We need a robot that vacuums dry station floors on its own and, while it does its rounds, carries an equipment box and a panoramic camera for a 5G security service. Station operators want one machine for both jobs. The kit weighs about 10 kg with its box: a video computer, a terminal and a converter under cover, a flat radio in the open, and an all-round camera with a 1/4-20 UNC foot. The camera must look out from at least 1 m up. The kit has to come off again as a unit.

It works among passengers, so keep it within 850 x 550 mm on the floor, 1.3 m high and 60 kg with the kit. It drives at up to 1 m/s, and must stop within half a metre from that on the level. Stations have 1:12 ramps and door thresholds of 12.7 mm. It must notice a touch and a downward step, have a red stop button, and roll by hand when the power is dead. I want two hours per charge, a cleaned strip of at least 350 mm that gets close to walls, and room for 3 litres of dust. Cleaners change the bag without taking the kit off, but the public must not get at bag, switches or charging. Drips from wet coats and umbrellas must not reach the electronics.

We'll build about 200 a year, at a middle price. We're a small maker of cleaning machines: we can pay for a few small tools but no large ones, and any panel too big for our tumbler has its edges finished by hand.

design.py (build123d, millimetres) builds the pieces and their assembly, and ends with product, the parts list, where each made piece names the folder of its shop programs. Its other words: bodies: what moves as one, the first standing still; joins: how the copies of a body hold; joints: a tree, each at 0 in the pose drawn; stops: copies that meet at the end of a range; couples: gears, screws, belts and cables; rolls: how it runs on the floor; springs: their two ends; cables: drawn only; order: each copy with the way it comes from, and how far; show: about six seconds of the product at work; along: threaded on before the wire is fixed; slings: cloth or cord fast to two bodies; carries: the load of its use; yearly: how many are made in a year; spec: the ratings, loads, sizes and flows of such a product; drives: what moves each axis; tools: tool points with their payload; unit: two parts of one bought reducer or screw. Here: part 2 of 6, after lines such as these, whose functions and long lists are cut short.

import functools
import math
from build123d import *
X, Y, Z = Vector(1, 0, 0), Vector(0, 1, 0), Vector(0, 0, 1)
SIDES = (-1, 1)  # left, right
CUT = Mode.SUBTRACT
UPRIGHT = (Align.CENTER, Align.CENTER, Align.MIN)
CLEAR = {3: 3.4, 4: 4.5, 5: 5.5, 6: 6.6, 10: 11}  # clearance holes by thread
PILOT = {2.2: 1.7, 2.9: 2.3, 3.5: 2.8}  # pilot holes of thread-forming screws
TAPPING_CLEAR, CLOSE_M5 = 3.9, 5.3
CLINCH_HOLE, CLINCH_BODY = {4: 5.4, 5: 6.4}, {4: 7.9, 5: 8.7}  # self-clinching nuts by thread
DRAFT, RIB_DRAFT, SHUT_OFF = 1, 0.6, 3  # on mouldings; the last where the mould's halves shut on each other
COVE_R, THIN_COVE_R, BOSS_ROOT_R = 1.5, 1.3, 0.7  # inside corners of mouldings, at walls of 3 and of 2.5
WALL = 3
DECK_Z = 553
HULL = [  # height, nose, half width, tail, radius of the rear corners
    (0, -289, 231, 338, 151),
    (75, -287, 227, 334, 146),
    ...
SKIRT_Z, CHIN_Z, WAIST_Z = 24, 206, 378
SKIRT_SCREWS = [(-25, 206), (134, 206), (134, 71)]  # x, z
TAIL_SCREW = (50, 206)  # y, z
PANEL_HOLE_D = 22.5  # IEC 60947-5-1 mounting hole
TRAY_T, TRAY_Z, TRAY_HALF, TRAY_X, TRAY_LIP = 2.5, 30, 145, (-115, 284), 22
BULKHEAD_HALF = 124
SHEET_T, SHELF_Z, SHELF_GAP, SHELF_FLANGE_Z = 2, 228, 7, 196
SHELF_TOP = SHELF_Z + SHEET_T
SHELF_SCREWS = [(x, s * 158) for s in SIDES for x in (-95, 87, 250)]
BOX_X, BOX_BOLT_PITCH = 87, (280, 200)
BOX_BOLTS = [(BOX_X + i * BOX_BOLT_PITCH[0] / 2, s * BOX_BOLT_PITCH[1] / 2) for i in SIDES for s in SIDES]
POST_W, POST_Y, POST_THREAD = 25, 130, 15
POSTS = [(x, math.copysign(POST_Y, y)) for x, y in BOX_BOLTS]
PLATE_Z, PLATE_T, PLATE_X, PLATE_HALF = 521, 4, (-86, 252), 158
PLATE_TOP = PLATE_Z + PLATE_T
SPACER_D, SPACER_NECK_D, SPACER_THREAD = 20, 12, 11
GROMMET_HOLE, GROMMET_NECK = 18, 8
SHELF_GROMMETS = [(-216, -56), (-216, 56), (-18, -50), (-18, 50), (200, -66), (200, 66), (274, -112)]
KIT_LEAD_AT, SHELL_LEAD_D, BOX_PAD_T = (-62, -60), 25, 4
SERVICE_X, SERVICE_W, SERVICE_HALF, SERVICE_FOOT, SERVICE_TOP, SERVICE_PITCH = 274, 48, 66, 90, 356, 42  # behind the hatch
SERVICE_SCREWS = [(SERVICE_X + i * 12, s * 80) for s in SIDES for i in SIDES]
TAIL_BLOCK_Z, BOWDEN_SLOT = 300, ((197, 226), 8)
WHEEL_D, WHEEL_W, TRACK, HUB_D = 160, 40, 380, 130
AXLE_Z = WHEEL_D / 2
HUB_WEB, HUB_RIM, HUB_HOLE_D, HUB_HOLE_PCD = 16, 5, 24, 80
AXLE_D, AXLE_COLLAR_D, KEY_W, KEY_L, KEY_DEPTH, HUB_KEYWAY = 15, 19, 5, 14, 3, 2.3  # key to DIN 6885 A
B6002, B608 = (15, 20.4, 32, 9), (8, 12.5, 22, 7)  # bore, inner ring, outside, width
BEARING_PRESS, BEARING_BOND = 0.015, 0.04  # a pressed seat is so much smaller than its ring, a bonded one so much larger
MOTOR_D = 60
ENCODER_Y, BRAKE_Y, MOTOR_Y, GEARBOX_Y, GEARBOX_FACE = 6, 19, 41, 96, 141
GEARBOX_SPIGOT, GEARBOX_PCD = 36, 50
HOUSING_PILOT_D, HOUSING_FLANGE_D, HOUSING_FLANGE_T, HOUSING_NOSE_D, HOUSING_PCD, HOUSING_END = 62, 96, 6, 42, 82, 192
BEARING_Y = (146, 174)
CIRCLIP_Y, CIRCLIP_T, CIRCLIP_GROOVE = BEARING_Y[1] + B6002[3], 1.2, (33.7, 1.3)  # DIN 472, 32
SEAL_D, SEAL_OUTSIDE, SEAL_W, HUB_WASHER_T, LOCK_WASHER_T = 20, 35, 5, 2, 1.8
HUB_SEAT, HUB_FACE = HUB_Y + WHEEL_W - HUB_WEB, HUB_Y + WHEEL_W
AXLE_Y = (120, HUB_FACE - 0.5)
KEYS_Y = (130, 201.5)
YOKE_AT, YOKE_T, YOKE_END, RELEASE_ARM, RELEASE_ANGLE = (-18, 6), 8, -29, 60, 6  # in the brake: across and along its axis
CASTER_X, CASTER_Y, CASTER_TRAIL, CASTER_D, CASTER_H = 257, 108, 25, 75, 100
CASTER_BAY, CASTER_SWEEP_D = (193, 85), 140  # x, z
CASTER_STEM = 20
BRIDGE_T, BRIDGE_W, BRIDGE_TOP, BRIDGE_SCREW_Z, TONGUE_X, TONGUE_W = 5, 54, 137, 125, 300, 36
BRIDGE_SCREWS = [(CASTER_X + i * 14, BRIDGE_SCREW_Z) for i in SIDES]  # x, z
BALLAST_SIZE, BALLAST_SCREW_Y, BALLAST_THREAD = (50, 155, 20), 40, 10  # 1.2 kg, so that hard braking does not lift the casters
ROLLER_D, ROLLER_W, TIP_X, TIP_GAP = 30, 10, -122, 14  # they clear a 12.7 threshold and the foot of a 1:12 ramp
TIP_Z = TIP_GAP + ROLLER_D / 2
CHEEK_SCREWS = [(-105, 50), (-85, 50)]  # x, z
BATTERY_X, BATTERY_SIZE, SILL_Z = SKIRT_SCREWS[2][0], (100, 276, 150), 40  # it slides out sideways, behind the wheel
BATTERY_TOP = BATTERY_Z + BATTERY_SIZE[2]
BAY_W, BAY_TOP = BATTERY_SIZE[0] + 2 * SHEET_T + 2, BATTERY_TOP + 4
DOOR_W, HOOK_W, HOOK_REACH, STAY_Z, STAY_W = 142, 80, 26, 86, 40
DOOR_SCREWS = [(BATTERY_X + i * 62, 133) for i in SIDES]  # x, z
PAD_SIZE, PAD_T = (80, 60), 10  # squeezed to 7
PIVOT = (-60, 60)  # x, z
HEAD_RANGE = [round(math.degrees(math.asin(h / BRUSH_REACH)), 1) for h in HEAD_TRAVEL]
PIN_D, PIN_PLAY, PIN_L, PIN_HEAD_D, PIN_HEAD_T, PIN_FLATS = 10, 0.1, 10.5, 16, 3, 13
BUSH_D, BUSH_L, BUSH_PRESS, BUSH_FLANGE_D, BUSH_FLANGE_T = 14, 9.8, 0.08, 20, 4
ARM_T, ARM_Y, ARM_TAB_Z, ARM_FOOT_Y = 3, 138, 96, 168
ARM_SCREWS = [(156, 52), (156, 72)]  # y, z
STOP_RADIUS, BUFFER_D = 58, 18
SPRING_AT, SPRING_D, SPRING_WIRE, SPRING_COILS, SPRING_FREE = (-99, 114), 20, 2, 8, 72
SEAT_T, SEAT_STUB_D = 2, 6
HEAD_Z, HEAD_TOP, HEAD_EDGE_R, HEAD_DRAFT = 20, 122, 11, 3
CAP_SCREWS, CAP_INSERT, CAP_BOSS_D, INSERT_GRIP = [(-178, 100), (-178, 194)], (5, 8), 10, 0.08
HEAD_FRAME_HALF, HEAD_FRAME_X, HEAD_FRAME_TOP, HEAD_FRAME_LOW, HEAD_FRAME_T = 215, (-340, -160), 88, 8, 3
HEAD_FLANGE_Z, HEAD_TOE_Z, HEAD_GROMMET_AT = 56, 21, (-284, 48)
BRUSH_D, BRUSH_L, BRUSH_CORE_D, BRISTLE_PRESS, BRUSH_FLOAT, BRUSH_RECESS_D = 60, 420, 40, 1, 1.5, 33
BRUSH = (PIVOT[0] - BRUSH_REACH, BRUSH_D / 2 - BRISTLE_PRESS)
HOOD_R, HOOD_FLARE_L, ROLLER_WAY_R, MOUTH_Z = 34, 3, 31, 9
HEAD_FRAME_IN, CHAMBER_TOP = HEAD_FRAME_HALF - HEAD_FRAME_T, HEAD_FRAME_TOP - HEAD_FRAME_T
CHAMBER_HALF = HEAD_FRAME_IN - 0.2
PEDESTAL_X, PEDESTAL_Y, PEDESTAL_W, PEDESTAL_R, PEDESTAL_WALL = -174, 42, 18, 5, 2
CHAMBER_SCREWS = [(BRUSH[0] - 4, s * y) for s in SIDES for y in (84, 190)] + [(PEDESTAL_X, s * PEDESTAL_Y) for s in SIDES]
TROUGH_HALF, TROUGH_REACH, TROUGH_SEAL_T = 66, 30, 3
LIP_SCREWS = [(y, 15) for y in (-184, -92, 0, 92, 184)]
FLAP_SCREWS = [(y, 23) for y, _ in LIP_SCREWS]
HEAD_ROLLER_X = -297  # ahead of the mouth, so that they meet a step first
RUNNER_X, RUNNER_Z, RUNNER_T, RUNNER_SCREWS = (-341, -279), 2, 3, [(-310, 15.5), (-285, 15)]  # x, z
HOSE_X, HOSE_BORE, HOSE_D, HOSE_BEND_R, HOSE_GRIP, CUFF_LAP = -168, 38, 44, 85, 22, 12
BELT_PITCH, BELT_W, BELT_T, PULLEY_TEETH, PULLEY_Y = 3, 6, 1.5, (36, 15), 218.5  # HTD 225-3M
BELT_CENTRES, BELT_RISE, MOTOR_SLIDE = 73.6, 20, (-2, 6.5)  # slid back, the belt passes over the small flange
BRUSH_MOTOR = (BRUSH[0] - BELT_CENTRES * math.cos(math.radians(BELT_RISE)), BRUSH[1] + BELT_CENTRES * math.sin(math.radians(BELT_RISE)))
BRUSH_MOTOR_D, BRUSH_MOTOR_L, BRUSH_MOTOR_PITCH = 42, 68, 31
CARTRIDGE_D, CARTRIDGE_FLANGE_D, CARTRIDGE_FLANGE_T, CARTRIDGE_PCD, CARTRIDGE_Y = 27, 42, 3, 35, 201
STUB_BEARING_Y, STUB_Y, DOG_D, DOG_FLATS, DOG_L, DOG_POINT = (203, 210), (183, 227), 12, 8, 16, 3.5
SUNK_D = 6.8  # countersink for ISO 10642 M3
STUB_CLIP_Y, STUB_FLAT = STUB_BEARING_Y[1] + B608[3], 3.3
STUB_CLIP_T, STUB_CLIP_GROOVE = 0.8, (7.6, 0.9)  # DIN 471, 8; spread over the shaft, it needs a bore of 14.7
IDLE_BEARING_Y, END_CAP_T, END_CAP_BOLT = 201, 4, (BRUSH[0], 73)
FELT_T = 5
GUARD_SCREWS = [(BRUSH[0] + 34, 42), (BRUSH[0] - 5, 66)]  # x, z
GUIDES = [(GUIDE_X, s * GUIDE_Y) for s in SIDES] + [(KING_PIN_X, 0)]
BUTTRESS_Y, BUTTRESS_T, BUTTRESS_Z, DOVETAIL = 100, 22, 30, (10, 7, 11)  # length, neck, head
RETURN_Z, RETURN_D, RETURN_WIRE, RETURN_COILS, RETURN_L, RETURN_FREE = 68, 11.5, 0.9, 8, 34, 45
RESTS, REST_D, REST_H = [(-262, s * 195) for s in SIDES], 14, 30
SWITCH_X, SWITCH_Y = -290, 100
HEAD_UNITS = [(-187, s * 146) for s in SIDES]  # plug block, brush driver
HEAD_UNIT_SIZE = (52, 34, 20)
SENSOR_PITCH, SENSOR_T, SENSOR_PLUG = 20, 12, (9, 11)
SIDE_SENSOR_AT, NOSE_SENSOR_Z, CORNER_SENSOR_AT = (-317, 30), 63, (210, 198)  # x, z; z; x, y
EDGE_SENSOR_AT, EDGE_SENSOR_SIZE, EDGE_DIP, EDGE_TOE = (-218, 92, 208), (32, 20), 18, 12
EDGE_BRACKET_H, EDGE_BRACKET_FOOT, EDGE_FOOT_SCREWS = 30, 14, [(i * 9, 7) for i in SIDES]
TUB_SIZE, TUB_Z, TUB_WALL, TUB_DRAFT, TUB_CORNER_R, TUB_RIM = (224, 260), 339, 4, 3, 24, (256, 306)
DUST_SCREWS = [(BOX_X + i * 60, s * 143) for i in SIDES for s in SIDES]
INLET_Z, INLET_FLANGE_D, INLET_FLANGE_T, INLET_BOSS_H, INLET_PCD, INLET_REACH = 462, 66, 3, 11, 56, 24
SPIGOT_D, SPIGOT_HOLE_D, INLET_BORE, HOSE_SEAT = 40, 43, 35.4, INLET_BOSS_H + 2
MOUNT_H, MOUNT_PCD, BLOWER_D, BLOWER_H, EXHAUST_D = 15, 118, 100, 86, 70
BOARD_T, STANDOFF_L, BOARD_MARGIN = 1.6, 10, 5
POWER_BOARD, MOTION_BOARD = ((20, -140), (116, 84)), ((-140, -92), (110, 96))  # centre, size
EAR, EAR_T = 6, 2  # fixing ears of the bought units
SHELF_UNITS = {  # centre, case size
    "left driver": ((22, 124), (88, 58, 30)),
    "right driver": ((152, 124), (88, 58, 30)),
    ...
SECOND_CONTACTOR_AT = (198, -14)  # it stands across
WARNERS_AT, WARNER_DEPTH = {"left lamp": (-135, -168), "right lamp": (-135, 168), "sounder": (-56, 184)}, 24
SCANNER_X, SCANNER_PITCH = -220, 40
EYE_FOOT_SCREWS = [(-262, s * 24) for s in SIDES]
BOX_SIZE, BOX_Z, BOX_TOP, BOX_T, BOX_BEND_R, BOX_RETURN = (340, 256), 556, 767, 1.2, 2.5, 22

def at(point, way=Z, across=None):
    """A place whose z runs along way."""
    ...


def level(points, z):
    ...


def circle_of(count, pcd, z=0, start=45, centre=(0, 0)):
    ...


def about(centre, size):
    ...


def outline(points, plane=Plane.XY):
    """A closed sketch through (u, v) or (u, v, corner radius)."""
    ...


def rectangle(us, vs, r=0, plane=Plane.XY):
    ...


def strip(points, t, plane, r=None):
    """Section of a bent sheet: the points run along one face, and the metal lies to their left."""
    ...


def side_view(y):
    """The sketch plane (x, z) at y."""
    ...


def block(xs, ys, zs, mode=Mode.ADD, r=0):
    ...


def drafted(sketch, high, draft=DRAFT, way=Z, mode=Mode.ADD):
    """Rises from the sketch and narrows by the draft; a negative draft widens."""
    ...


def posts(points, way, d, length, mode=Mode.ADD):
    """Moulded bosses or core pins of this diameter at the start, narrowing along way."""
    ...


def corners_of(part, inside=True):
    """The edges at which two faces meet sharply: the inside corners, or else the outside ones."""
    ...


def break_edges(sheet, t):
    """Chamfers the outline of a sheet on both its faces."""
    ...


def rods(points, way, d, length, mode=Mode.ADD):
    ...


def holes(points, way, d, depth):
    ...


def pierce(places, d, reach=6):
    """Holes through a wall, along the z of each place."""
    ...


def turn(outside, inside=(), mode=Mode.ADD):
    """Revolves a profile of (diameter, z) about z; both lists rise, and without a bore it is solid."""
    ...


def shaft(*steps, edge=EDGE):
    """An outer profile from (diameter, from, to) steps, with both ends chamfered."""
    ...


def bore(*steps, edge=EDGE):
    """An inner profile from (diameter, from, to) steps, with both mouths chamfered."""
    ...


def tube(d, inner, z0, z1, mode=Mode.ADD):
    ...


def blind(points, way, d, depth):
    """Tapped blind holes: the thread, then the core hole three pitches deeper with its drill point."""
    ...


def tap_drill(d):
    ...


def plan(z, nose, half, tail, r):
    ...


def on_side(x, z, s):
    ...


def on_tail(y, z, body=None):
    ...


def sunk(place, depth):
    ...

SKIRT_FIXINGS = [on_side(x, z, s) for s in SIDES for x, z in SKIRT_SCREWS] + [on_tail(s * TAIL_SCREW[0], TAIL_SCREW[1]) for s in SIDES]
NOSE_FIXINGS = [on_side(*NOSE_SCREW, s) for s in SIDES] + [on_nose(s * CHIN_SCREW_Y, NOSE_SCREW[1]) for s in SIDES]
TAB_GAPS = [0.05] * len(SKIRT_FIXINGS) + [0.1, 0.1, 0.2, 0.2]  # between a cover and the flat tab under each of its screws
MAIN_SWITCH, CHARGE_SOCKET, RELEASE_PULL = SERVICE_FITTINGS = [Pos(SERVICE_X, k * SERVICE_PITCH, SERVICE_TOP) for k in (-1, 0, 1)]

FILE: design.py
# ---- Chassis

def make_base_tray(broken=True):
    lip = TRAY_HALF + TRAY_LIP
    section = [(-lip, SHELF_Z - TRAY_T), (-TRAY_HALF, SHELF_Z - TRAY_T), (-TRAY_HALF, TRAY_Z), (TRAY_HALF, TRAY_Z),
        (TRAY_HALF, SHELF_Z - TRAY_T), (lip, SHELF_Z - TRAY_T)]
    front = TRAY_X[0] - 3 * TRAY_T
    through = lambda points, d: holes([(x, -TRAY_HALF, z) for x, z in points], Y, d, 2 * TRAY_HALF)
    with BuildPart() as tray:
        extrude(strip(section, TRAY_T, Plane.YZ.offset(TRAY_X[0])), amount=TRAY_X[1] - TRAY_X[0], dir=X)
        extrude(strip([(front, SHELF_Z - 4), (front, TRAY_Z), (TRAY_X[0], TRAY_Z)], TRAY_T, side_view(0)), amount=BULKHEAD_HALF, both=True)
        extrude(rectangle((CASTER_BAY[0], 400), (0, CASTER_BAY[1]), 12, side_view(0)), amount=lip, both=True, mode=CUT)
        holes([(CASTER_X, s * CASTER_Y, TRAY_Z) for s in SIDES], Z, CASTER_SWEEP_D, TRAY_T)
        if broken:
            break_edges(tray.part, TRAY_T)
        extrude(rectangle(about(BATTERY_X, BAY_W), (SILL_Z, BAY_TOP), 3, side_view(0)), amount=lip, both=True, mode=CUT)
        through([(0, AXLE_Z)], HOUSING_PILOT_D + 0.4)
        through([p[:2] for p in circle_of(4, HOUSING_PCD, centre=(0, AXLE_Z))] + CHEEK_SCREWS, CLINCH_HOLE[5])
        through([PIVOT, (PIVOT[0], PIVOT[1] + STOP_RADIUS)], CLOSE_M5)
        through(DOOR_SCREWS, CLINCH_HOLE[4])
        through(BRIDGE_SCREWS, CLEAR[5])
        holes(level(SHELF_SCREWS, SHELF_Z), -Z, CLINCH_HOLE[5], TRAY_T)
        holes([(SPRING_AT[0], s * SPRING_AT[1], TRAY_Z) for s in SIDES], Z, SEAT_STUB_D + 0.3, TRAY_T)
    return tray.part


def cover_tab(fixing, width, bottom, gap):
    """A tab of the shelf that turns down along the inside of a cover."""
    wall = Plane(sunk(fixing, WALL + gap))
    out = Vector(wall.z_dir.X, wall.z_dir.Y).normalized()
    view = Plane((wall.origin.X, wall.origin.Y, 0), x_dir=out, z_dir=out.cross(Z))
    lean = lambda z: (wall.origin.Z - z) * wall.z_dir.Z / wall.z_dir.dot(out)
    with BuildPart() as tab:
        extrude(strip([(lean(bottom), bottom), (lean(SHELF_TOP), SHELF_TOP), (-30, SHELF_TOP)], SHEET_T, view), amount=width / 2, both=True)
        break_edges(tab.part, SHEET_T)
    add(tab.part)


def unit_screws(centre, size, z):
    return [(centre[0] + i * (size[0] / 2 + EAR), centre[1], z) for i in SIDES]


def board_holes(centre, size, z):
    return [(centre[0] + i * (size[0] / 2 - BOARD_MARGIN), centre[1] + s * (size[1] / 2 - BOARD_MARGIN), z) for i in SIDES for s in SIDES]


STANDOFFS = board_holes(*POWER_BOARD, SHELF_Z) + board_holes(*MOTION_BOARD, SHELF_Z)
SECOND_CONTACTOR = Pos(*SECOND_CONTACTOR_AT, SHELF_TOP) * Rot(0, 0, 90)
SHELF_UNIT_SCREWS = [p for unit in SHELF_UNITS.values() for p in unit_screws(*unit, SHELF_TOP + EAR_T)] + [
    tuple((SECOND_CONTACTOR * Pos(p)).position) for p in unit_screws((0, 0), SHELF_UNITS["contactor"][1], EAR_T)]
EDGE_BRACKETS = [Pos(EDGE_SENSOR_AT[0], s * EDGE_SENSOR_AT[1], SHELF_Z) * Rot(0, 0, -s * EDGE_TOE) for s in SIDES]
EDGE_SEAT = at((0, -SENSOR_T / 2, EDGE_SENSOR_AT[2] - SHELF_Z), Y, X.rotate(Axis.Y, -EDGE_DIP))  # on its bracket
EDGE_SENSORS = [p * EDGE_SEAT for p in EDGE_BRACKETS]
EDGE_FIXINGS = [tuple((p * Pos(*q, SHEET_T)).position) for p in EDGE_BRACKETS for q in EDGE_FOOT_SCREWS]
SCANNER_SCREWS = circle_of(4, SCANNER_PITCH * math.sqrt(2), SHELF_TOP, centre=(SCANNER_X, 0))
MOUNTS = circle_of(3, MOUNT_PCD, SHELF_TOP, start=0, centre=(BOX_X, 0))
SHELF_NUTS = [p[:2] for p in SHELF_UNIT_SCREWS + MOUNTS + EYE_FOOT_SCREWS + SERVICE_SCREWS]


def make_shelf():
    _, nose, half, tail, r = HULL[3]
    gap = WALL + SHELF_GAP
    (x0, z), (x1, _) = SKIRT_SCREWS[:2]
    with BuildPart() as shelf:
        extrude(plan(SHELF_Z, nose + gap, half - gap, tail - gap, r - gap), amount=SHEET_T, dir=Z)
        break_edges(shelf.part, SHEET_T)
        for s in SIDES:
            cover_tab(on_side((x0 + x1) / 2, z, s), x1 - x0 + 24, SHELF_FLANGE_Z, TAB_GAPS[0])
        for fixing, tab_gap in zip(NOSE_FIXINGS, TAB_GAPS[len(SKIRT_FIXINGS):]):
            cover_tab(fixing, 16, CHIN_Z + 2, tab_gap)
        cover_tab(on_tail(0, TAIL_SCREW[1]), 2 * TAIL_SCREW[0] + 24, SHELF_FLANGE_Z, TAB_GAPS[0])
        pierce([sunk(p, WALL) for p in SKIRT_FIXINGS + NOSE_FIXINGS], CLINCH_HOLE[4], 4)
        for points, d in [
            (SHELF_SCREWS, CLEAR[5]), (POSTS, CLEAR[6]), (SHELF_GROMMETS, GROMMET_HOLE), ([(HOSE_X, 0)], HOSE_D + 14),
            ([(BOX_X, 0)], EXHAUST_D), (WARNERS_AT.values(), PANEL_HOLE_D),
            (SCANNER_SCREWS + EDGE_FIXINGS, CLEAR[3]), (STANDOFFS, STANDOFF_D), (SHELF_NUTS, CLINCH_HOLE[4]),
        ]:
            holes([(*p[:2], SHELF_Z) for p in points], Z, d, SHEET_T)
        block(BOWDEN_SLOT[0], about(SERVICE_PITCH, BOWDEN_SLOT[1]), (SHELF_Z, SHELF_TOP), CUT, 3)
    return shelf.part


def make_battery_door():
    """Shuts one end of the battery's bay: a hook holds the pack down, and a stay reaches out to the skirt."""
    x, z, t = *SKIRT_SCREWS[2], TRAY_T
    fixing = on_side(x, z, 1)
    wall = Plane(sunk(fixing, WALL + TAB_GAPS[0]))
    lean = lambda h: wall.origin.Y + (wall.origin.Z - h) * wall.z_dir.Z / wall.z_dir.Y
    face, tip, top = TRAY_HALF + t, z - 10, BATTERY_TOP + 0.3 + t
    low, high = STAY_Z + t, top - 2 * t
    with BuildPart() as door:
        extrude(rectangle(about(0, DOOR_W), (low + 1, high - 1), 8, side_view(TRAY_HALF)), amount=t, dir=Y)
        extrude(strip([(lean(tip), tip), (lean(STAY_Z), STAY_Z), (face, STAY_Z), (face, low + 2)], t, Plane.YZ), amount=STAY_W / 2,
            both=True)
        extrude(strip([(face, high - 2), (face, top), (face - HOOK_REACH, top)], t, Plane.YZ), amount=HOOK_W / 2, both=True)
        holes([(u - x, TRAY_HALF, v) for u, v in DOOR_SCREWS], Y, CLEAR[4], t)
        pierce([Pos(-x, 0, 0) * sunk(fixing, WALL)], CLINCH_HOLE[4], 4)
    return door.part


def hat(half, foot, high, t, wide):
    """A hat section that runs along x and stands on z = 0; half and high are outside sizes."""
    section = [(foot, t), (half, t), (half, high), (-half, high), (-half, t), (-foot, t)]
    extrude(strip(section, t, Plane.YZ), amount=wide / 2, both=True)


def sensor_place(point, way):
    """On an upright face, with y upward."""
    return at(point, way, Z.cross(way))


def sensor_holes(place, z=0):
    return [(place * Pos(i * SENSOR_PITCH / 2, 0, z)).position for i in SIDES]


SIDE_SENSORS = [sensor_place((SIDE_SENSOR_AT[0], s * HEAD_FRAME_HALF, SIDE_SENSOR_AT[1]), Y * s) for s in SIDES]
NOSE_SENSOR = sensor_place((HEAD_FRAME_X[0] + HEAD_FRAME_T, 0, NOSE_SENSOR_Z), X)
CORNER_SENSORS = [sensor_place((CORNER_SENSOR_AT[0], s * CORNER_SENSOR_AT[1], BRIDGE_SCREW_Z), X) for s in SIDES]
TAIL_SENSOR = sensor_place((TONGUE_X, 0, BRIDGE_SCREW_Z), X)
DROP_SENSORS = [*SIDE_SENSORS, NOSE_SENSOR, *CORNER_SENSORS, TAIL_SENSOR]
WALL_IN = TRAY_HALF - TRAY_T
TAIL_BLOCK = at((SERVICE_X, -SERVICE_HALF, TAIL_BLOCK_Z), -Y, Z)
TAIL_BLOCK_SCREWS = [TAIL_BLOCK * Pos(p) for p in unit_screws((0, 0), HEAD_UNIT_SIZE, EAR_T)]


def make_caster_bridge():
    """A channel from wall to wall, with a caster near each end and a tongue for the rear drop sensor."""
    (front, rear), t = about(CASTER_X, BRIDGE_W), BRIDGE_T
    section = [(-WALL_IN, BRIDGE_TOP), (-WALL_IN, CASTER_H), (WALL_IN, CASTER_H), (WALL_IN, BRIDGE_TOP)]
    with BuildPart() as bridge:
        extrude(strip(section, t, Plane.YZ.offset(front)), amount=BRIDGE_W, dir=X)
        extrude(strip([(rear - 1, CASTER_H), (TONGUE_X, CASTER_H), (TONGUE_X, BRIDGE_TOP)], t, side_view(0)), amount=TONGUE_W / 2, both=True)
        holes([(x, -WALL_IN, z) for x, z in BRIDGE_SCREWS], Y, 5, 2 * WALL_IN)
        holes([(CASTER_X, s * CASTER_Y, CASTER_H) for s in SIDES], Z, 10.4, t)
        holes([(CASTER_X, s * BALLAST_SCREW_Y, CASTER_H) for s in SIDES], Z, CLEAR[6], t)
        holes(sensor_holes(TAIL_SENSOR), -X, 3, t)
    return bridge.part


def make_ballast_bar():
    """Lies on the bridge between the casters."""
    long, wide, high = BALLAST_SIZE
    with BuildPart() as ballast:
        block(about(0, long), about(0, wide), (0, high))
        blind([(0, s * BALLAST_SCREW_Y, 0) for s in SIDES], Z, 6, BALLAST_THREAD)
    return ballast.part


def make_sensor_bracket():
    """Lies under the bridge's screws, and holds a drop sensor out behind a wheel; turned over, it fits the other side."""
    x, y = CORNER_SENSOR_AT
    with BuildPart() as bracket:
        extrude(strip([(x - SHEET_T, y + 16), (x - SHEET_T, TRAY_HALF), (BRIDGE_SCREWS[1][0] + 9, TRAY_HALF)], SHEET_T, Plane.XY), amount=10,
            both=True)
        holes([(u, TRAY_HALF, 0) for u, _ in BRIDGE_SCREWS], Y, CLEAR[5], SHEET_T)
        holes(sensor_holes(sensor_place((x, y, 0), X)), -X, 3, SHEET_T)
    return bracket.part


def make_edge_bracket():
    """Hangs under the shelf; its two holes set the dip of an edge sensor."""
    back = -SENSOR_T / 2 - SHEET_T
    with BuildPart() as bracket:
        extrude(strip([(EDGE_BRACKET_FOOT, 0), (back, 0), (back, -EDGE_BRACKET_H)], SHEET_T, Plane.YZ), amount=EDGE_SENSOR_SIZE[0] / 2, both=True)
        holes(level(EDGE_FOOT_SCREWS, 0), -Z, 3, SHEET_T)
        holes(sensor_holes(EDGE_SEAT), -Y, 3, SHEET_T)
    return bracket.part


def make_service_panel():
    """Stands on the shelf, and holds main switch, charge socket and brake release up to the hatch."""
    high, origin = SERVICE_TOP - SHELF_TOP, Vector(SERVICE_X, 0, SHELF_TOP)
    with BuildPart() as panel:
        hat(SERVICE_HALF, SERVICE_FOOT, high, SHEET_T, SERVICE_W)
        holes([(x - SERVICE_X, y, 0) for x, y in SERVICE_SCREWS], Z, CLEAR[4], SHEET_T)
        holes([p.position - origin for p in SERVICE_FITTINGS], -Z, PANEL_HOLE_D, SHEET_T)
        holes([p.position - origin for p in TAIL_BLOCK_SCREWS], Y, 3, EAR_T + SHEET_T)
    return panel.part


def make_cheek():
    """Carries an anti-tip roller; it lies flat, with y upward."""
    fixings = [(x - TIP_X, z - TIP_Z) for x, z in CHEEK_SCREWS]
    (front, top), (rear, _) = fixings
    with BuildPart() as cheek:
        extrude(outline([(-9, -9, 7), (12, -9, 8), (rear + 9, top - 10, 6), (rear + 9, top + 9, 5), (front - 8, top + 9, 6), (-9, 6, 8)]),
            amount=TRAY_T, dir=Z)
        holes(level(fixings, 0), Z, CLEAR[5], TRAY_T)
        holes([(0, 0, 0)], Z, CLOSE_M5, TRAY_T)
    return cheek.part


def make_battery_tray():
    """A channel from sill to sill, in which the pack slides."""
    half = BATTERY_SIZE[0] / 2 + 0.5 + SHEET_T
    with BuildPart() as tray:
        extrude(strip([(-half, 28), (-half, 0), (half, 0), (half, 28)], SHEET_T, side_view(0)), amount=TRAY_HALF, both=True)
    return tray.part


def make_battery_pad():
    with BuildPart() as pad:
        block(about(0, PAD_SIZE[0]), about(0, PAD_SIZE[1]), (0, PAD_T), r=5)
    return pad.part


def make_post():
    high = PLATE_Z - SHELF_TOP
    with BuildPart() as post:
        block(about(0, POST_W), about(0, POST_W), (0, high))
        blind([(0, 0, 0)], Z, 6, POST_THREAD)
        blind([(0, 0, high)], -Z, 6, POST_THREAD)
    return post.part


def make_deck_plate():
    (x0, x1), half = PLATE_X, PLATE_HALF
    with BuildPart() as plate:
        extrude(outline([(x0, -half, 14), (x1, -half, 22), (x1, half, 22), (x0, half, 14)]), amount=PLATE_T, dir=Z)
        block(about(BOX_X, TUB_SIZE[0] + 6), about(0, TUB_SIZE[1] + 6), (0, PLATE_T), CUT, TUB_CORNER_R + 3)
        holes(level(POSTS + BOX_BOLTS, 0), Z, CLEAR[6], PLATE_T)
        holes(level(DUST_SCREWS, 0), Z, CLINCH_HOLE[4], PLATE_T)
        holes(level([KIT_LEAD_AT], 0), Z, GROMMET_HOLE, PLATE_T)
    return plate.part


SPACER = shaft((SPACER_D, 0, DECK_Z - WALL - PLATE_TOP), (SPACER_NECK_D, DECK_Z - WALL - PLATE_TOP, BOX_Z - PLATE_TOP))


def make_deck_spacer():
    high = SPACER[-1][1]
    with BuildPart() as spacer:
        turn(SPACER, [(tap_drill(6), 0), (tap_drill(6), high)])
        holes([(0, 0, 0)], Z, 6, SPACER_THREAD)
        holes([(0, 0, high)], -Z, 6, SPACER_THREAD)
    return spacer.part


def make_box_pad():
    with BuildPart() as pad:
        tube(26, SPACER_NECK_D + 0.2, 0, BOX_PAD_T)
    return pad.part


def make_lead_pad():
    """Keeps water from the kit lead's hole in the deck."""
    with BuildPart() as pad:
        tube(SHELL_LEAD_D + 10, SHELL_LEAD_D + 1, 0, BOX_PAD_T)
    return pad.part


# ---- Wheel drives: z runs outward along the axle, x upward

HOUSING_L = HOUSING_END - GEARBOX_FACE
FLANGE_Z = (TRAY_HALF - GEARBOX_FACE, TRAY_HALF + HOUSING_FLANGE_T - GEARBOX_FACE)
HOUSING = shaft((HOUSING_PILOT_D, 0, FLANGE_Z[0]), (HOUSING_FLANGE_D, *FLANGE_Z), (HOUSING_NOSE_D, FLANGE_Z[1], HOUSING_L))
# The outer bearing is pressed to its shoulder and locates the axle; the inner one slides in from the other end, and is bonded where it stands.
SHOULDER_Z, SEAL_Z = (BEARING_Y[0] + B6002[3] + 0.5 - GEARBOX_FACE, BEARING_Y[1] - GEARBOX_FACE), HOUSING_L - SEAL_W
HOUSING_BORE = bore((GEARBOX_SPIGOT, 0, 2), (B6002[2] + BEARING_BOND, 2, SHOULDER_Z[0]), (B6002[2] - 4, *SHOULDER_Z),
    (B6002[2] - BEARING_PRESS, SHOULDER_Z[1], SEAL_Z), (SEAL_OUTSIDE, SEAL_Z, HOUSING_L))
HOUSING_GROOVE = (CIRCLIP_GROOVE[0], CIRCLIP_Y - GEARBOX_FACE, CIRCLIP_Y - GEARBOX_FACE + CIRCLIP_GROOVE[1])
COLLAR_Z = (BEARING_Y[0] - 4 - AXLE_Y[0], BEARING_Y[0] - AXLE_Y[0])
AXLE = shaft((AXLE_D, 0, COLLAR_Z[0]), (AXLE_COLLAR_D, *COLLAR_Z), (AXLE_D, COLLAR_Z[1], AXLE_Y[1] - AXLE_Y[0]))
AXLE_THREAD = 16
SLEEVE_L, SEAL_RING_L = BEARING_Y[1] - BEARING_Y[0] - B6002[3], HUB_SEAT - CIRCLIP_Y
SLEEVE, SLEEVE_BORE = shaft((SEAL_D, 0, SLEEVE_L), edge=0.3), bore((AXLE_D + 0.1, 0, SLEEVE_L), edge=0.3)
SEAL_RING, SEAL_RING_BORE = shaft((SEAL_D, 0, SEAL_RING_L)), bore((AXLE_D + 0.1, 0, SEAL_RING_L), edge=0.3)
HUB = shaft((HUB_D, 0, WHEEL_W))
HUB_BORE = bore((HUB_D - 2 * HUB_RIM, 0, WHEEL_W - HUB_WEB), (AXLE_D, WHEEL_W - HUB_WEB, WHEEL_W))
TYRE_EDGE_R = 5


def turned_part(outside, inside=()):
    with BuildPart() as part:
        turn(outside, inside)
    return part.part


def make_bearing_housing():
    with BuildPart() as housing:
        turn(HOUSING, HOUSING_BORE)
        tube(HOUSING_GROOVE[0], 0, *HOUSING_GROOVE[1:], CUT)
        holes(circle_of(4, HOUSING_PCD), Z, CLEAR[5], FLANGE_Z[1])
        holes(circle_of(4, GEARBOX_PCD, start=0), Z, CLEAR[4], FLANGE_Z[1])
    return housing.part


def key_shape(z, x0, x1, mode=Mode.ADD):
    with BuildSketch(Plane.YZ.offset(x0)) as slot:
        with Locations((0, z)):
            SlotOverall(KEY_L, KEY_W, rotation=90)
    extrude(slot.sketch, amount=x1 - x0, dir=X, mode=mode)


def make_axle():
    with BuildPart() as axle:
        turn(AXLE)
        blind([(0, 0, AXLE[-1][1])], -Z, 6, AXLE_THREAD)
        for y in KEYS_Y:
            key_shape(y - AXLE_Y[0], AXLE_D / 2 - KEY_DEPTH, AXLE_D, CUT)
    return axle.part


def make_key():
    with BuildPart() as key:
        key_shape(0, AXLE_D / 2 - KEY_DEPTH, AXLE_D / 2 - KEY_DEPTH + KEY_W)
    return key.part


def make_bearing_sleeve():
    return turned_part(SLEEVE, SLEEVE_BORE)


def make_seal_ring():
    return turned_part(SEAL_RING, SEAL_RING_BORE)


def make_wheel_hub():
    with BuildPart() as hub:
        turn(HUB, HUB_BORE)
        block((0, AXLE_D / 2 + HUB_KEYWAY), about(0, KEY_W), (0, WHEEL_W), CUT)
        holes(circle_of(6, HUB_HOLE_PCD, start=30), Z, HUB_HOLE_D, WHEEL_W)
    return hub.part


def make_tyre():
    with BuildPart() as tyre:
        revolve(outline([(WHEEL_D / 2, 0, TYRE_EDGE_R), (WHEEL_D / 2, WHEEL_W, TYRE_EDGE_R)] + [(d / 2, z) for d, z in HUB[::-1]],
            Plane.XZ), Axis.Z)
    return tyre.part


def make_gearbox_case():
    long = GEARBOX_FACE - GEARBOX_Y
    with BuildPart() as case:
        turn([(MOTOR_D, 0), (MOTOR_D, long), (GEARBOX_SPIGOT, long), (GEARBOX_SPIGOT, long + 1.5)],
            [(16, 0), (16, 4), (44, 4), (44, 26), (26.2, 26), (26.2, long + 1.5)])
        holes(circle_of(4, GEARBOX_PCD, long, start=0), -Z, 4, 10)
    return case.part


def make_gearbox_output():
    long = GEARBOX_FACE - GEARBOX_Y
    with BuildPart() as carrier:
        turn([(42, 14), (42, 25.8), (26, 25.8), (26, long)])
        holes([(0, 0, long)], -Z, AXLE_D, GEARBOX_FACE - AXLE_Y[0] + 1)
        block((0, AXLE_D / 2 + HUB_KEYWAY), about(0, KEY_W), (AXLE_Y[0] - GEARBOX_Y, long), CUT)
    return carrier.part


def socket(xs, ys, zs, mouth):
    """A keyed socket with its plug in it; the lead leaves along mouth."""
    block(xs, ys, zs)
    middle = Vector(sum(xs), sum(ys), sum(zs)) / 2
    reach = abs(Vector(xs[1] - xs[0], ys[1] - ys[0], zs[1] - zs[0]).dot(mouth)) / 2
    rods([middle + mouth * reach], mouth, 5, 1)


def make_wheel_stator():
    long = GEARBOX_Y - MOTOR_Y
    with BuildPart() as stator:
        turn([(MOTOR_D - 6, 0), (MOTOR_D - 3, 2), (MOTOR_D - 3, long - 6), (MOTOR_D, long - 6), (MOTOR_D, long)],
            [(8.1, 0), (8.1, 7), (29, 7), (29, long - 7), (8.1, long - 7), (8.1, long)])
        block((21, 40), (-9, 9), (0, 15), CUT)
        socket((20, 26), (-8, 8), (1, 14), X)
    return stator.part


def make_wheel_rotor():
    """Encoder disc, brake disc, magnets and sun gear on one shaft."""
    steps = [(8, ENCODER_Y + 3, ENCODER_Y + 6), (28, ENCODER_Y + 6, ENCODER_Y + 7), (8, ENCODER_Y + 7, MOTOR_Y - 8),
        (40, MOTOR_Y - 8, MOTOR_Y - 4), (8, MOTOR_Y - 4, MOTOR_Y + 7.2), (28, MOTOR_Y + 7.2, GEARBOX_Y - 7.2),
        (8, GEARBOX_Y - 7.2, GEARBOX_Y + 4), (12, GEARBOX_Y + 4, GEARBOX_Y + 13.5)]
    return turned_part([(d, y - MOTOR_Y) for d, *span in steps for y in span])

def make_wheel_brake():
    """x runs to the rear."""
    long, (x, z), swing = MOTOR_Y - BRAKE_Y, YOKE_AT, math.radians(RELEASE_ANGLE)
    with BuildPart() as brake:
        turn([(48, 0), (48, long)], [(9, 0), (9, long - 8.3), (42, long - 8.3), (42, long - 3.7), (9, long - 3.7), (9, long)])
        socket((22, 28), (-4, 4), (2, 10), X)
        block((YOKE_END, x + YOKE_T / 2 + 0.2), (-5.1, 5.1), (z - YOKE_T / 2 / math.cos(swing) - (x + 24) * math.tan(swing), z + YOKE_T / 2), CUT)
        holes([(x, -9.1, z)], Y, 4.1, 18.2)
    return brake.part


def make_release_yoke():
    """The part of the brake that lifts its armature."""
    x, z = YOKE_AT
    with BuildPart() as yoke:
        block((YOKE_END, x), (-5, 5), about(z, YOKE_T))
        rods([(x, -5, z)], Y, YOKE_T, 10)
        rods([(x, -9, z)], Y, 4, 18)
        holes([(YOKE_END, 0, z)], X, 5, 9)
    return yoke.part


def make_release_lever():
    x, z = YOKE_AT
    with BuildPart() as lever:
        rods([(YOKE_END, 0, z)], X, 5, 8)
        rods([(YOKE_END, 0, z)], -X, 7, YOKE_END - x + RELEASE_ARM - 6)
        block(about(x - RELEASE_ARM, 14), (-5, 5), about(z, 3), r=3)
        holes([(x - RELEASE_ARM, 0, 0)], Z, 2, 2 * z)
    return lever.part


def make_wheel_encoder():
    long = BRAKE_Y - ENCODER_Y
    with BuildPart() as encoder:
        turn([(36, 0), (38, 1), (38, long)], [(0, 0), (0, 2), (32, 2), (32, long - 2), (9, long - 2), (9, long)])
        socket((17, 25), (-6, 6), (2, 10), X)
    return encoder.part


def make_circlip():
    with BuildPart() as clip:
        tube(CIRCLIP_GROOVE[0], 28, 0, CIRCLIP_T)
        block((0, 20), (-3, 3), (0, CIRCLIP_T), CUT)
    return clip.part


def make_lip_seal():
    return turned_part([(SEAL_OUTSIDE, 0), (SEAL_OUTSIDE, SEAL_W)],
        [(SEAL_D + 8, 0), (SEAL_D + 8, 2), (SEAL_D + 0.1, 2), (SEAL_D + 0.1, 3), (SEAL_D + 2, SEAL_W)])


# ---- Casters, with the swivel axis on z and the floor at z = 0

def make_caster_stem():
    return turned_part([(14, CASTER_H - 19), (14, CASTER_H - 16), (10, CASTER_H - 16), (10, CASTER_H - 6), (38, CASTER_H - 6),
        (38, CASTER_H), (10, CASTER_H), (10, CASTER_H + CASTER_STEM)])


def make_caster_fork():
    r, top = CASTER_D / 2, CASTER_H - 6.1
    with BuildPart() as fork:
        rods([(0, 0, top - 16)], Z, 38, 16)
        extrude(outline([(-16, top - 8), (22, top - 8), (CASTER_TRAIL + 14, r + 4, 10), (CASTER_TRAIL + 8, r - 14, 8),
            (CASTER_TRAIL - 14, r - 10, 8)], side_view(0)), amount=6.5, both=True)
        holes([(0, 0, top)], -Z, 10.1, 10)
        holes([(0, 0, CASTER_H - 15.9)], -Z, 14.2, 3.3)
        holes([(CASTER_TRAIL, -10, r)], Y, 8.1, 20)
    return fork.part


def make_caster_wheels():
    with BuildPart() as wheels:
        for s in SIDES:
            revolve(outline([(0, s * 6.7), (CASTER_D / 2, s * 6.7, 3), (CASTER_D / 2, s * 26, 4), (0, s * 26)], Plane.XZ), Axis.Z)
        rods([(0, 0, -10)], Z, 8, 20)
    return wheels.part



PIN = shaft((PIN_D - PIN_PLAY, 0, PIN_L), (PIN_HEAD_D, PIN_L, PIN_L + PIN_HEAD_T), edge=0.3)
BUSH = shaft((BUSH_FLANGE_D, 0, BUSH_FLANGE_T), (BUSH_D + BUSH_PRESS, BUSH_FLANGE_T, BUSH_L), edge=0.3)
BUSH_BORE = bore((PIN_D + 0.1, 0, BUSH_L), edge=0.3)  # it closes as the bush is pressed in
ROLLER_BORE = bore((PIN_D, 0, ROLLER_W), edge=0.3)
ROLLER = shaft((ROLLER_D, 0, ROLLER_W), edge=1)
SEAT = shaft((SEAT_STUB_D, -TRAY_T, 0), (SPRING_D + 1, 0, SEAT_T), (SPRING_D - 2 * SPRING_WIRE - 1, SEAT_T, SEAT_T + 8))
CARTRIDGE_L = HEAD_FRAME_HALF + CARTRIDGE_FLANGE_T - CARTRIDGE_Y
CARTRIDGE = shaft((CARTRIDGE_D, 0, CARTRIDGE_L - CARTRIDGE_FLANGE_T), (CARTRIDGE_FLANGE_D, CARTRIDGE_L - CARTRIDGE_FLANGE_T, CARTRIDGE_L))
CARTRIDGE_BORE = bore((18, 0, STUB_BEARING_Y[0] - CARTRIDGE_Y), (B608[2] + BEARING_BOND, STUB_BEARING_Y[0] - CARTRIDGE_Y, CARTRIDGE_L))
STUB = [(DOG_D - 2 * DOG_POINT, 0), (DOG_D, DOG_POINT),
    *shaft((DOG_D, 0, STUB_BEARING_Y[0] - STUB_Y[0]), (B608[0], STUB_BEARING_Y[0] - STUB_Y[0], STUB_Y[1] - STUB_Y[0]))[2:]]
STUB_GROOVE = (STUB_CLIP_GROOVE[0], STUB_CLIP_Y - STUB_Y[0], STUB_CLIP_Y - STUB_Y[0] + STUB_CLIP_GROOVE[1])
CARTRIDGE_SCREWS = [(x, HEAD_FRAME_HALF + CARTRIDGE_FLANGE_T, z) for x, z, _ in circle_of(2, CARTRIDGE_PCD, start=0, centre=BRUSH)]
CARTRIDGE_FIXINGS = [(x, HEAD_FRAME_HALF, z) for x, _, z in CARTRIDGE_SCREWS]
BRUSH_MOTOR_SCREWS = [(BRUSH_MOTOR[0], HEAD_FRAME_HALF, BRUSH_MOTOR[1] + i * BRUSH_MOTOR_PITCH / 2) for i in SIDES]
SWITCH_SCREWS = [(SWITCH_X, s * SWITCH_Y + i * SENSOR_PITCH / 2) for s in SIDES for i in SIDES]
HEAD_UNIT_SCREWS = [(x, y + i * (HEAD_UNIT_SIZE[0] / 2 + EAR), HEAD_FRAME_TOP + EAR_T) for x, y in HEAD_UNITS for i in SIDES]
HEAD_INLET_SCREWS = circle_of(4, INLET_PCD, CHAMBER_TOP, centre=(HOSE_X, 0))
TROUGH_Z = BRUSH[1] - WALL
LIP_X = BRUSH[0] + (HOOD_R + WALL) / math.cos(math.radians(DRAFT)) + WALL * math.tan(math.radians(DRAFT))
LIP = Pos(LIP_X, 0, TROUGH_Z) * Rot(0, DRAFT, 0) * at((0, 0, -TROUGH_Z), X, Y)  # on the rear wall of the hood
FLAP = Pos(2 * BRUSH[0] - LIP_X, 0, BRUSH[1]) * Rot(0, DRAFT, 0) * at((0, 0, -BRUSH[1]), -X, -Y)  # on its front wall
RETURNS = [(HEAD_FRAME_X[0], s * BUTTRESS_Y, RETURN_Z) for s in SIDES]
HEAD_TOE = [(HEAD_FRAME_X[0] + 2, HEAD_TOE_Z), (HEAD_ROLLER_X - 5, HEAD_FRAME_LOW)]  # x, z
CAP_FIXINGS = [(x, s * y) for s in SIDES for x, y in CAP_SCREWS]
ARM_FIXINGS = [(HEAD_FRAME_X[1], s * y, z) for s in SIDES for y, z in ARM_SCREWS]


def make_pin():
    """A spanner holds it by its flats while its screw is turned."""
    with BuildPart() as pin:
        turn(PIN, [(5, 0), (5, PIN[-1][1])])
        for s in SIDES:
            block(sorted((s * PIN_FLATS / 2, s * PIN_HEAD_D)), about(0, PIN_HEAD_D), (PIN_L, PIN_L + PIN_HEAD_T), CUT)
    return pin.part


def make_pivot_bush():
    return turned_part(BUSH, BUSH_BORE)


def make_roller():
    return turned_part(ROLLER, ROLLER_BORE)


def make_spring_seat():
    return turned_part(SEAT)


def make_buffer():
    return turned_part([(BUFFER_D, 0), (BUFFER_D, ROLLER_W)], [(PIN_D, 0), (PIN_D, ROLLER_W)])


def coil(d, wire, length):
    return turned_part([(d, 0), (d, length)], [(d - 2 * wire, 0), (d - 2 * wire, length)])


def make_arm(s):
    """A web in the plane of the pivot, a foot for the head frame and a tab for the spring."""
    (px, pz), inner = PIVOT, ARM_Y - ARM_T
    front, low, high, shoulder = HEAD_FRAME_X[1] + 2 * ARM_T, ARM_SCREWS[0][1] - 9, ARM_SCREWS[1][1] + 9, ARM_TAB_Z - 3 * ARM_T
    horn, tab = pz + STOP_RADIUS + 16, about(SPRING_AT[0], 24)
    web = [(front, low), (px + 15, low, 14), (px + 15, horn - 32), (px + 21, horn - 26, 4), (px + 21, horn, 8), (px - 24, horn, 8),
        (px - 24, shoulder - 4), (tab[1], shoulder - 4), (tab[1], shoulder), (tab[0], shoulder), (tab[0], high), (front, high)]
    ends = [Vector(0, STOP_RADIUS).rotate(Axis.Z, a - math.copysign(math.degrees(0.5 / STOP_RADIUS), a)) + Vector(PIVOT)
        for a in HEAD_RANGE]
    foot = [(front + 1, s * inner), (HEAD_FRAME_X[1], s * inner), (HEAD_FRAME_X[1], s * ARM_FOOT_Y)]
    seat = [(s * ARM_Y, shoulder - 1), (s * ARM_Y, ARM_TAB_Z), (s * (SPRING_AT[1] - 12), ARM_TAB_Z)]
    with BuildPart() as arm:
        extrude(outline(web, side_view(s * inner)), amount=ARM_T, dir=Y * s)
        extrude(strip(foot[::-s], ARM_T, Plane.XY.offset(low)), amount=high - low, dir=Z)
        extrude(strip(seat[::s], ARM_T, Plane.YZ.offset(tab[0])), amount=tab[1] - tab[0], dir=X)
        with BuildSketch(side_view(0)):
            with BuildLine():
                ThreePointArc(ends[0], (px, pz + STOP_RADIUS), ends[1])
                offset(amount=BUFFER_D / 2 + 0.5)
            make_face()
        extrude(amount=ARM_Y, both=True, mode=CUT)
        holes([(px, s * inner, pz)], Y * s, BUSH_D, ARM_T)
        holes([(HEAD_FRAME_X[1], s * y, z) for y, z in ARM_SCREWS], X, CLEAR[5], ARM_T)
        holes([(SPRING_AT[0], s * SPRING_AT[1], ARM_TAB_Z)], -Z, SEAT_STUB_D + 0.3, ARM_T)
    return arm.part


def make_left_arm():
    return make_arm(-1)


def make_right_arm():
    return make_arm(1)


def arch(r, low, plane, draft=0):
    """A doorway about the brush's axis, open downward."""
    (x, z), lean = BRUSH, math.radians(draft)
    knee, foot = Vector(r * math.cos(lean), r * math.sin(lean)), r / math.cos(lean) + (z - low) * math.tan(lean)
    with BuildSketch(plane) as sketch:
        with BuildLine():
            Polyline((x - knee.X, z + knee.Y), (x - foot, low), (x + foot, low), (x + knee.X, z + knee.Y))
            ThreePointArc((x + knee.X, z + knee.Y), (x, z + r), (x - knee.X, z + knee.Y))
        make_face()
    return sketch.sketch


def make_head_frame(broken=True):
    """One sheet: its sides carry brush and rollers, its rear tabs the arms, its top and front flange the bumper."""
    (front, rear), (mx, mz), t, top = HEAD_FRAME_X, BRUSH_MOTOR, HEAD_FRAME_T, HEAD_FRAME_TOP
    flat_y, flat_z, (x0, x1) = HEAD_FRAME_HALF - 2 * t, top - 2 * t, (front + 3 * t, rear - 3 * t)
    side = [(x0, flat_z), (x0, flat_z - t), (front + 2, flat_z - 4 * t, 5), (*HEAD_TOE[0], 3), (*HEAD_TOE[1], 10),
        (rear, HEAD_FRAME_LOW, 3), (rear, flat_z - t, 2), (x1, flat_z - t), (x1, flat_z)]
    with BuildPart() as frame:
        block((x0, x1), (-flat_y, flat_y), (CHAMBER_TOP, top))
        block((x1 - 20, HOSE_X + INLET_FLANGE_D / 2 + 1), about(0, INLET_FLANGE_D + 6), (CHAMBER_TOP, top), r=10)
        extrude(strip([(x0 + 1, top), (front, top), (front, HEAD_FLANGE_Z)], t, side_view(0)), amount=flat_y - t, both=True)
        for s in SIDES:
            extrude(strip([(s * HEAD_FRAME_HALF, flat_z - 1), (s * HEAD_FRAME_HALF, top), (s * (flat_y - 1), top)][::s], t,
                Plane.YZ.offset(x0)), amount=x1 - x0, dir=X)
            extrude(outline(side, side_view(s * HEAD_FRAME_IN)), amount=t, dir=Y * s)
            extrude(strip([(rear, ARM_SCREWS[0][1] - 10), (rear, top), (x1 - 1, top)], t, side_view(s * ARM_SCREWS[0][0])), amount=30,
                both=True)
        if broken:
            break_edges(frame.part, t)
        for s in SIDES:
            holes([(HEAD_ROLLER_X, s * HEAD_FRAME_IN, ROLLER_D / 2)], Y * s, CLOSE_M5, t)
            holes(sensor_holes(SIDE_SENSORS[s > 0]) + [(x, s * HEAD_FRAME_HALF, z) for x, z in RUNNER_SCREWS], -Y * s, 3, t)
        holes(sensor_holes(NOSE_SENSOR), -X, 3, t)
        holes(RETURNS, X, CLINCH_HOLE[5], t)
        extrude(arch(ROLLER_WAY_R, 0, side_view(-HEAD_FRAME_IN)), amount=t, dir=-Y, mode=CUT)  # the roller leaves this way
        holes([(END_CAP_BOLT[0], -HEAD_FRAME_HALF, END_CAP_BOLT[1])], Y, CLINCH_HOLE[5], t)
        holes([(BRUSH[0], HEAD_FRAME_IN, BRUSH[1])], Y, CARTRIDGE_D + 0.3, t)
        holes(CARTRIDGE_FIXINGS + [(x, HEAD_FRAME_HALF, z) for x, z in GUARD_SCREWS], -Y, 3, t)
        for z, d in [(mz, 22.4)] + [(z, CLEAR[3]) for _, _, z in BRUSH_MOTOR_SCREWS]:  # slots set the belt's tension
            extrude(rectangle((mx + MOTOR_SLIDE[0] - d / 2, mx + MOTOR_SLIDE[1] + d / 2), about(z, d), d / 2 - 0.1, side_view(HEAD_FRAME_IN)),
                amount=t, dir=Y, mode=CUT)
        holes(ARM_FIXINGS, -X, CLINCH_HOLE[5], t)
        for points, d in [
            (SWITCH_SCREWS + HEAD_UNIT_SCREWS, 3), ([(HOSE_X, 0)], SPIGOT_HOLE_D), (GUIDES, CLOSE_M5), ([HEAD_GROMMET_AT], GROMMET_HOLE),
            (CAP_FIXINGS, CLEAR[4]), (CHAMBER_SCREWS + HEAD_INLET_SCREWS + RESTS, TAPPING_CLEAR),
        ]:
            holes([(*p[:2], top) for p in points], -Z, d, t)
    return frame.part


def make_right_runner():
    """A ramp of 23 degrees. Its sole bears on the edge of the frame's toe, and its cheek is screwed to the frame's side."""
    (nose, tail), top, face = RUNNER_X, HEAD_TOE_Z - 0.3, HEAD_FRAME_HALF + RUNNER_T
    side = [(nose, top), (nose, HEAD_Z - 0.5), (HEAD_ROLLER_X - 2, RUNNER_Z, 10), (HEAD_ROLLER_X + 6, RUNNER_Z, 10),
        (tail, HEAD_FRAME_LOW - 1.5), (tail, top, 3)]
    mouths = [(x, face, z) for x, z in RUNNER_SCREWS]
    with BuildPart() as runner:
        extrude(outline(side, side_view(HEAD_FRAME_IN + 0.3)), amount=face - HEAD_FRAME_IN - 0.3, dir=Y)
        extrude(outline([HEAD_TOE[0], (*HEAD_TOE[1], 10), (tail, HEAD_FRAME_LOW), (tail, HEAD_TOE_Z)], side_view(HEAD_FRAME_IN)),
            amount=HEAD_FRAME_T, dir=Y, mode=CUT)
        extrude(rectangle(about(HEAD_ROLLER_X, 11), (ROLLER_D / 2 - 5.5, ROLLER_D), 5, side_view(HEAD_FRAME_HALF)), amount=RUNNER_T, dir=Y,
            mode=CUT)  # clears the roller's screw
        holes(mouths, -Y, CLEAR[3], RUNNER_T)
        with Locations(*[at(p, -Y) for p in mouths]):
            Cone(SUNK_D / 2, 0, SUNK_D / 2, align=UPRIGHT, mode=CUT)
    return runner.part


def make_left_runner():
    right = make_right_runner()
    with BuildPart() as runner:
        mirror(right, about=Plane.XZ)
    return runner.part


def trough_plan(inset, z):
    """The suction trough, from the crown of the hood to behind the hose."""
    x0, x1, half = BRUSH[0] + inset, HOSE_X + TROUGH_REACH - inset, TROUGH_REACH - inset
    corners = [(x0, TROUGH_HALF - inset, 8 - inset), (BRUSH[0] + HOOD_R - 12 - inset / 2, TROUGH_HALF - inset, 12 - inset),
        (HOSE_X - inset / 2, half, 14 + inset), (x1, half, 8 - inset)]
    return outline([(x, -y, r) for x, y, r in corners] + corners[::-1], Plane.XY.offset(z))


def pedestal_plan(inset):
    """Both pedestals as one bar across the trough."""
    wide = PEDESTAL_W - 2 * inset
    return rectangle(about(PEDESTAL_X, wide), about(0, 2 * PEDESTAL_Y + wide), PEDESTAL_R - inset, Plane.XY.offset(TROUGH_Z))


def pedestal_pockets():
    """The pedestals are cored out from below; their roofs are level with the crown of the hood."""
    with BuildPart() as pockets:
        drafted(pedestal_plan(PEDESTAL_WALL), BRUSH[1] + HOOD_R - TROUGH_Z)
        drafted(trough_plan(0, TROUGH_Z), CHAMBER_TOP - TROUGH_Z, -RIB_DRAFT, mode=CUT)
        fillet(corners_of(pockets.part, inside=False).filter_by(lambda e: e.center().Z > TROUGH_Z + 0.1), COVE_R)
    return pockets.part


def make_brush_chamber(drilled=True):
    """Both walls end well above the floor, where flap and lip take over; the open ends draw in dirt from along a wall."""
    (bx, bz), rim = BRUSH, CHAMBER_TOP - TROUGH_SEAL_T * 2 / 3
    end, inner = CHAMBER_HALF - TROUGH_Z * math.tan(math.radians(RIB_DRAFT)), CHAMBER_HALF - HOOD_FLARE_L
    with BuildPart() as room:  # at the open ends, its walls flare
        extrude(arch(HOOD_R, 0, side_view(0), SHUT_OFF), amount=CHAMBER_HALF + 1, both=True)
        drafted(rectangle((-400, 0), (-inner, inner)), 100, -SHUT_OFF, mode=CUT)
        extrude(arch(HOOD_R, 0, side_view(0), DRAFT), amount=CHAMBER_HALF + 1, both=True)
    with BuildPart() as apron:  # under the trough, the rear wall narrows downward
        foot = LIP_X - (TROUGH_Z - MOUTH_Z) * math.tan(math.radians(DRAFT))
        drafted(rectangle((bx, LIP_X), (-end, end), plane=Plane.XY.offset(TROUGH_Z)), TROUGH_Z, RIB_DRAFT, -Z)
        drafted(trough_plan(0, TROUGH_Z), WALL, RIB_DRAFT, -Z)
        extrude(outline([(bx, MOUTH_Z), (foot, MOUTH_Z), (LIP_X, TROUGH_Z, COVE_R), (0, TROUGH_Z), (0, bz), (bx, bz)], side_view(0)),
            amount=CHAMBER_HALF, both=True, mode=Mode.INTERSECT)
    with BuildPart() as chamber:
        extrude(arch(HOOD_R + WALL, MOUTH_Z, side_view(0), DRAFT), amount=CHAMBER_HALF + 1, both=True)
        drafted(rectangle((-400, 0), (-CHAMBER_HALF, CHAMBER_HALF)), 100, RIB_DRAFT, mode=Mode.INTERSECT)
        block((bx, 0), (-250, 250), (0, TROUGH_Z), CUT)
        drafted(trough_plan(0, TROUGH_Z), rim - TROUGH_Z, RIB_DRAFT)
        drafted(pedestal_plan(0), bz + HOOD_R + WALL - TROUGH_Z)
        fillet(corners_of(chamber.part).filter_by(lambda e: e.center().Z > TROUGH_Z + 0.1), COVE_R)
        posts(level(CHAMBER_SCREWS, bz + HOOD_R), Z, 7.4, CHAMBER_TOP - bz - HOOD_R)
        fillet(corners_of(chamber.part).filter_by(lambda e: e.center().Z > bz), BOSS_ROOT_R)
        add(apron.part)
        drafted(trough_plan(WALL + 0.2, bz), rim - bz, -RIB_DRAFT, mode=CUT)
        fillet(corners_of(chamber.part).filter_by_position(Axis.Z, bz - 0.1, bz + 0.1), COVE_R)
        add([room.part, pedestal_pockets()], mode=CUT)
        posts(level(CHAMBER_SCREWS, CHAMBER_TOP), -Z, PILOT[3.5] + 0.1, CHAMBER_TOP - bz - HOOD_R - 0.7 * WALL, CUT)
        for y, _ in LIP_SCREWS:  # ribs that take the screws of flap and lip
            for i in SIDES:
                top = bz if i > 0 and abs(y) < TROUGH_HALF else bz + 12
                drafted(rectangle(sorted((bx + i * (HOOD_R - 1.7), bx + i * (HOOD_R + 0.5))), about(y, 6), plane=Plane.XY.offset(MOUTH_Z)),
                    top - MOUTH_Z, -RIB_DRAFT)
        if drilled:
            pierce([LIP * Pos(y, z, -3) for y, z in LIP_SCREWS] + [FLAP * Pos(y, z, -3) for y, z in FLAP_SCREWS], PILOT[2.2], 4)
    return chamber.part


def make_trough_gasket():
    with BuildPart() as gasket:
        extrude(trough_plan(-2, 0), amount=TROUGH_SEAL_T, dir=Z)
        extrude(trough_plan(4, 0), amount=TROUGH_SEAL_T, dir=Z, mode=CUT)
    return gasket.part


def make_end_cap():
    bx, seat = BRUSH[0], (BRUSH[0], -IDLE_BEARING_Y, BRUSH[1])
    with BuildPart() as cap:
        plate = [(bx - HOOD_R - 2, HEAD_FRAME_LOW, 3), (bx + HOOD_R + 2, HEAD_FRAME_LOW, 3), (bx + HOOD_R + 2, 58, 10),
            (bx + 10, END_CAP_BOLT[1] + 9, 6), (bx - 10, END_CAP_BOLT[1] + 9, 6), (bx - HOOD_R - 2, 58, 10)]
        extrude(outline(plate, side_view(-HEAD_FRAME_HALF)), amount=END_CAP_T, dir=-Y)
        extrude(arch(ROLLER_WAY_R - 0.3, HEAD_FRAME_LOW, side_view(-HEAD_FRAME_IN)), amount=HEAD_FRAME_T, dir=-Y)
        rods([seat], -Y, CARTRIDGE_D, HEAD_FRAME_IN - IDLE_BEARING_Y)
        holes([seat], -Y, B608[2] + BEARING_BOND, B608[3])
        holes([seat], -Y, 18, B608[3] + 5)
        holes([(END_CAP_BOLT[0], -HEAD_FRAME_HALF, END_CAP_BOLT[1])], -Y, CLEAR[5], END_CAP_T)
    return cap.part


def make_brush_roller():
    """z runs along the axis toward the driven end; one continuous helix, with two rows of bristles."""
    half, tuft, floor = BRUSH_L / 2, BRUSH_L / 2 - 4, STUB_Y[0] + DOG_L - BRUSH_FLOAT
    with BuildPart() as roller:
        for s in SIDES:
            with BuildSketch(Plane.XY) as rows:
                Circle(BRUSH_D / 2 - BRISTLE_PRESS)  # as the floor bends the bristles
                Rectangle(BRUSH_D + 2, 4, mode=Mode.INTERSECT)
            add(Solid.extrude_linear_with_rotation(rows.face(), (0, 0, 0), (0, 0, s * tuft), 180))
        rods([(0, 0, -half)], Z, BRUSH_CORE_D, BRUSH_L)
        holes([(0, 0, half)], -Z, BRUSH_RECESS_D, half - floor)
        holes([(0, 0, -half)], Z, BRUSH_RECESS_D, half - IDLE_BEARING_Y + 2)
        block(about(0, DOG_FLATS + 0.2), about(0, DOG_D + 0.4), (STUB_Y[0] - BRUSH_FLOAT - 0.5, half), CUT)
        turn([(DOG_FLATS, floor - DOG_POINT), (DOG_FLATS + 2 * DOG_POINT, floor)], mode=CUT)  # a funnel finds the dog
        rods([(0, 0, 2 - IDLE_BEARING_Y)], -Z, 11, 2)
        rods([(0, 0, -IDLE_BEARING_Y)], -Z, B608[0] - 0.02, B608[3])
    return roller.part


def make_felt_ring():
    """Fills the roller's recess round the bearing's boss, and keeps hair out without pressing."""
    return turned_part([(BRUSH_RECESS_D - 0.4, 0), (BRUSH_RECESS_D - 0.4, FELT_T)], [(CARTRIDGE_D + 0.2, 0), (CARTRIDGE_D + 0.2, FELT_T)])


def make_brush_cartridge():
    with BuildPart() as cartridge:
        turn(CARTRIDGE, CARTRIDGE_BORE)
        mouths = circle_of(2, CARTRIDGE_PCD, CARTRIDGE_L, start=0)
        holes(mouths, -Z, CLEAR[3], CARTRIDGE_FLANGE_T)
        with Locations(*[at(p, -Z) for p in mouths]):
            Cone(SUNK_D / 2, 0, SUNK_D / 2, align=UPRIGHT, mode=CUT)
    return cartridge.part


def make_brush_stub():
    long = STUB[-1][1]
    with BuildPart() as stub:
        turn(STUB)
        tube(DOG_D, *STUB_GROOVE, CUT)
        for s in SIDES:
            block(sorted((s * DOG_FLATS / 2, s * DOG_D)), (-DOG_D, DOG_D), (0, DOG_L), CUT)
        block((STUB_FLAT, DOG_D), (-DOG_D, DOG_D), (PULLEY_Y + 1 - STUB_Y[0], long), CUT)
    return stub.part


def pulley_d(teeth):
    return teeth * BELT_PITCH / math.pi - 0.76


def pulley(teeth, shaft_d):
    d, wide = pulley_d(teeth), BELT_W + 1
    with BuildPart() as wheel:
        turn([(d + 4, 0), (d + 4, 1), (d, 1), (d, wide + 1), (d + 4, wide + 1), (d + 4, wide + 2)], [(shaft_d, 0), (shaft_d, wide + 2)])
        holes(circle_of(teeth, d - 0.6, 1, start=0), Z, 1.8, wide)
        holes([(0, 0, wide / 2 + 1)], X, 3, d)
    return wheel.part


BELT_PLANE = Plane((BRUSH[0], 0, BRUSH[1]), x_dir=(-X).rotate(Axis.Y, BELT_RISE), z_dir=Y)
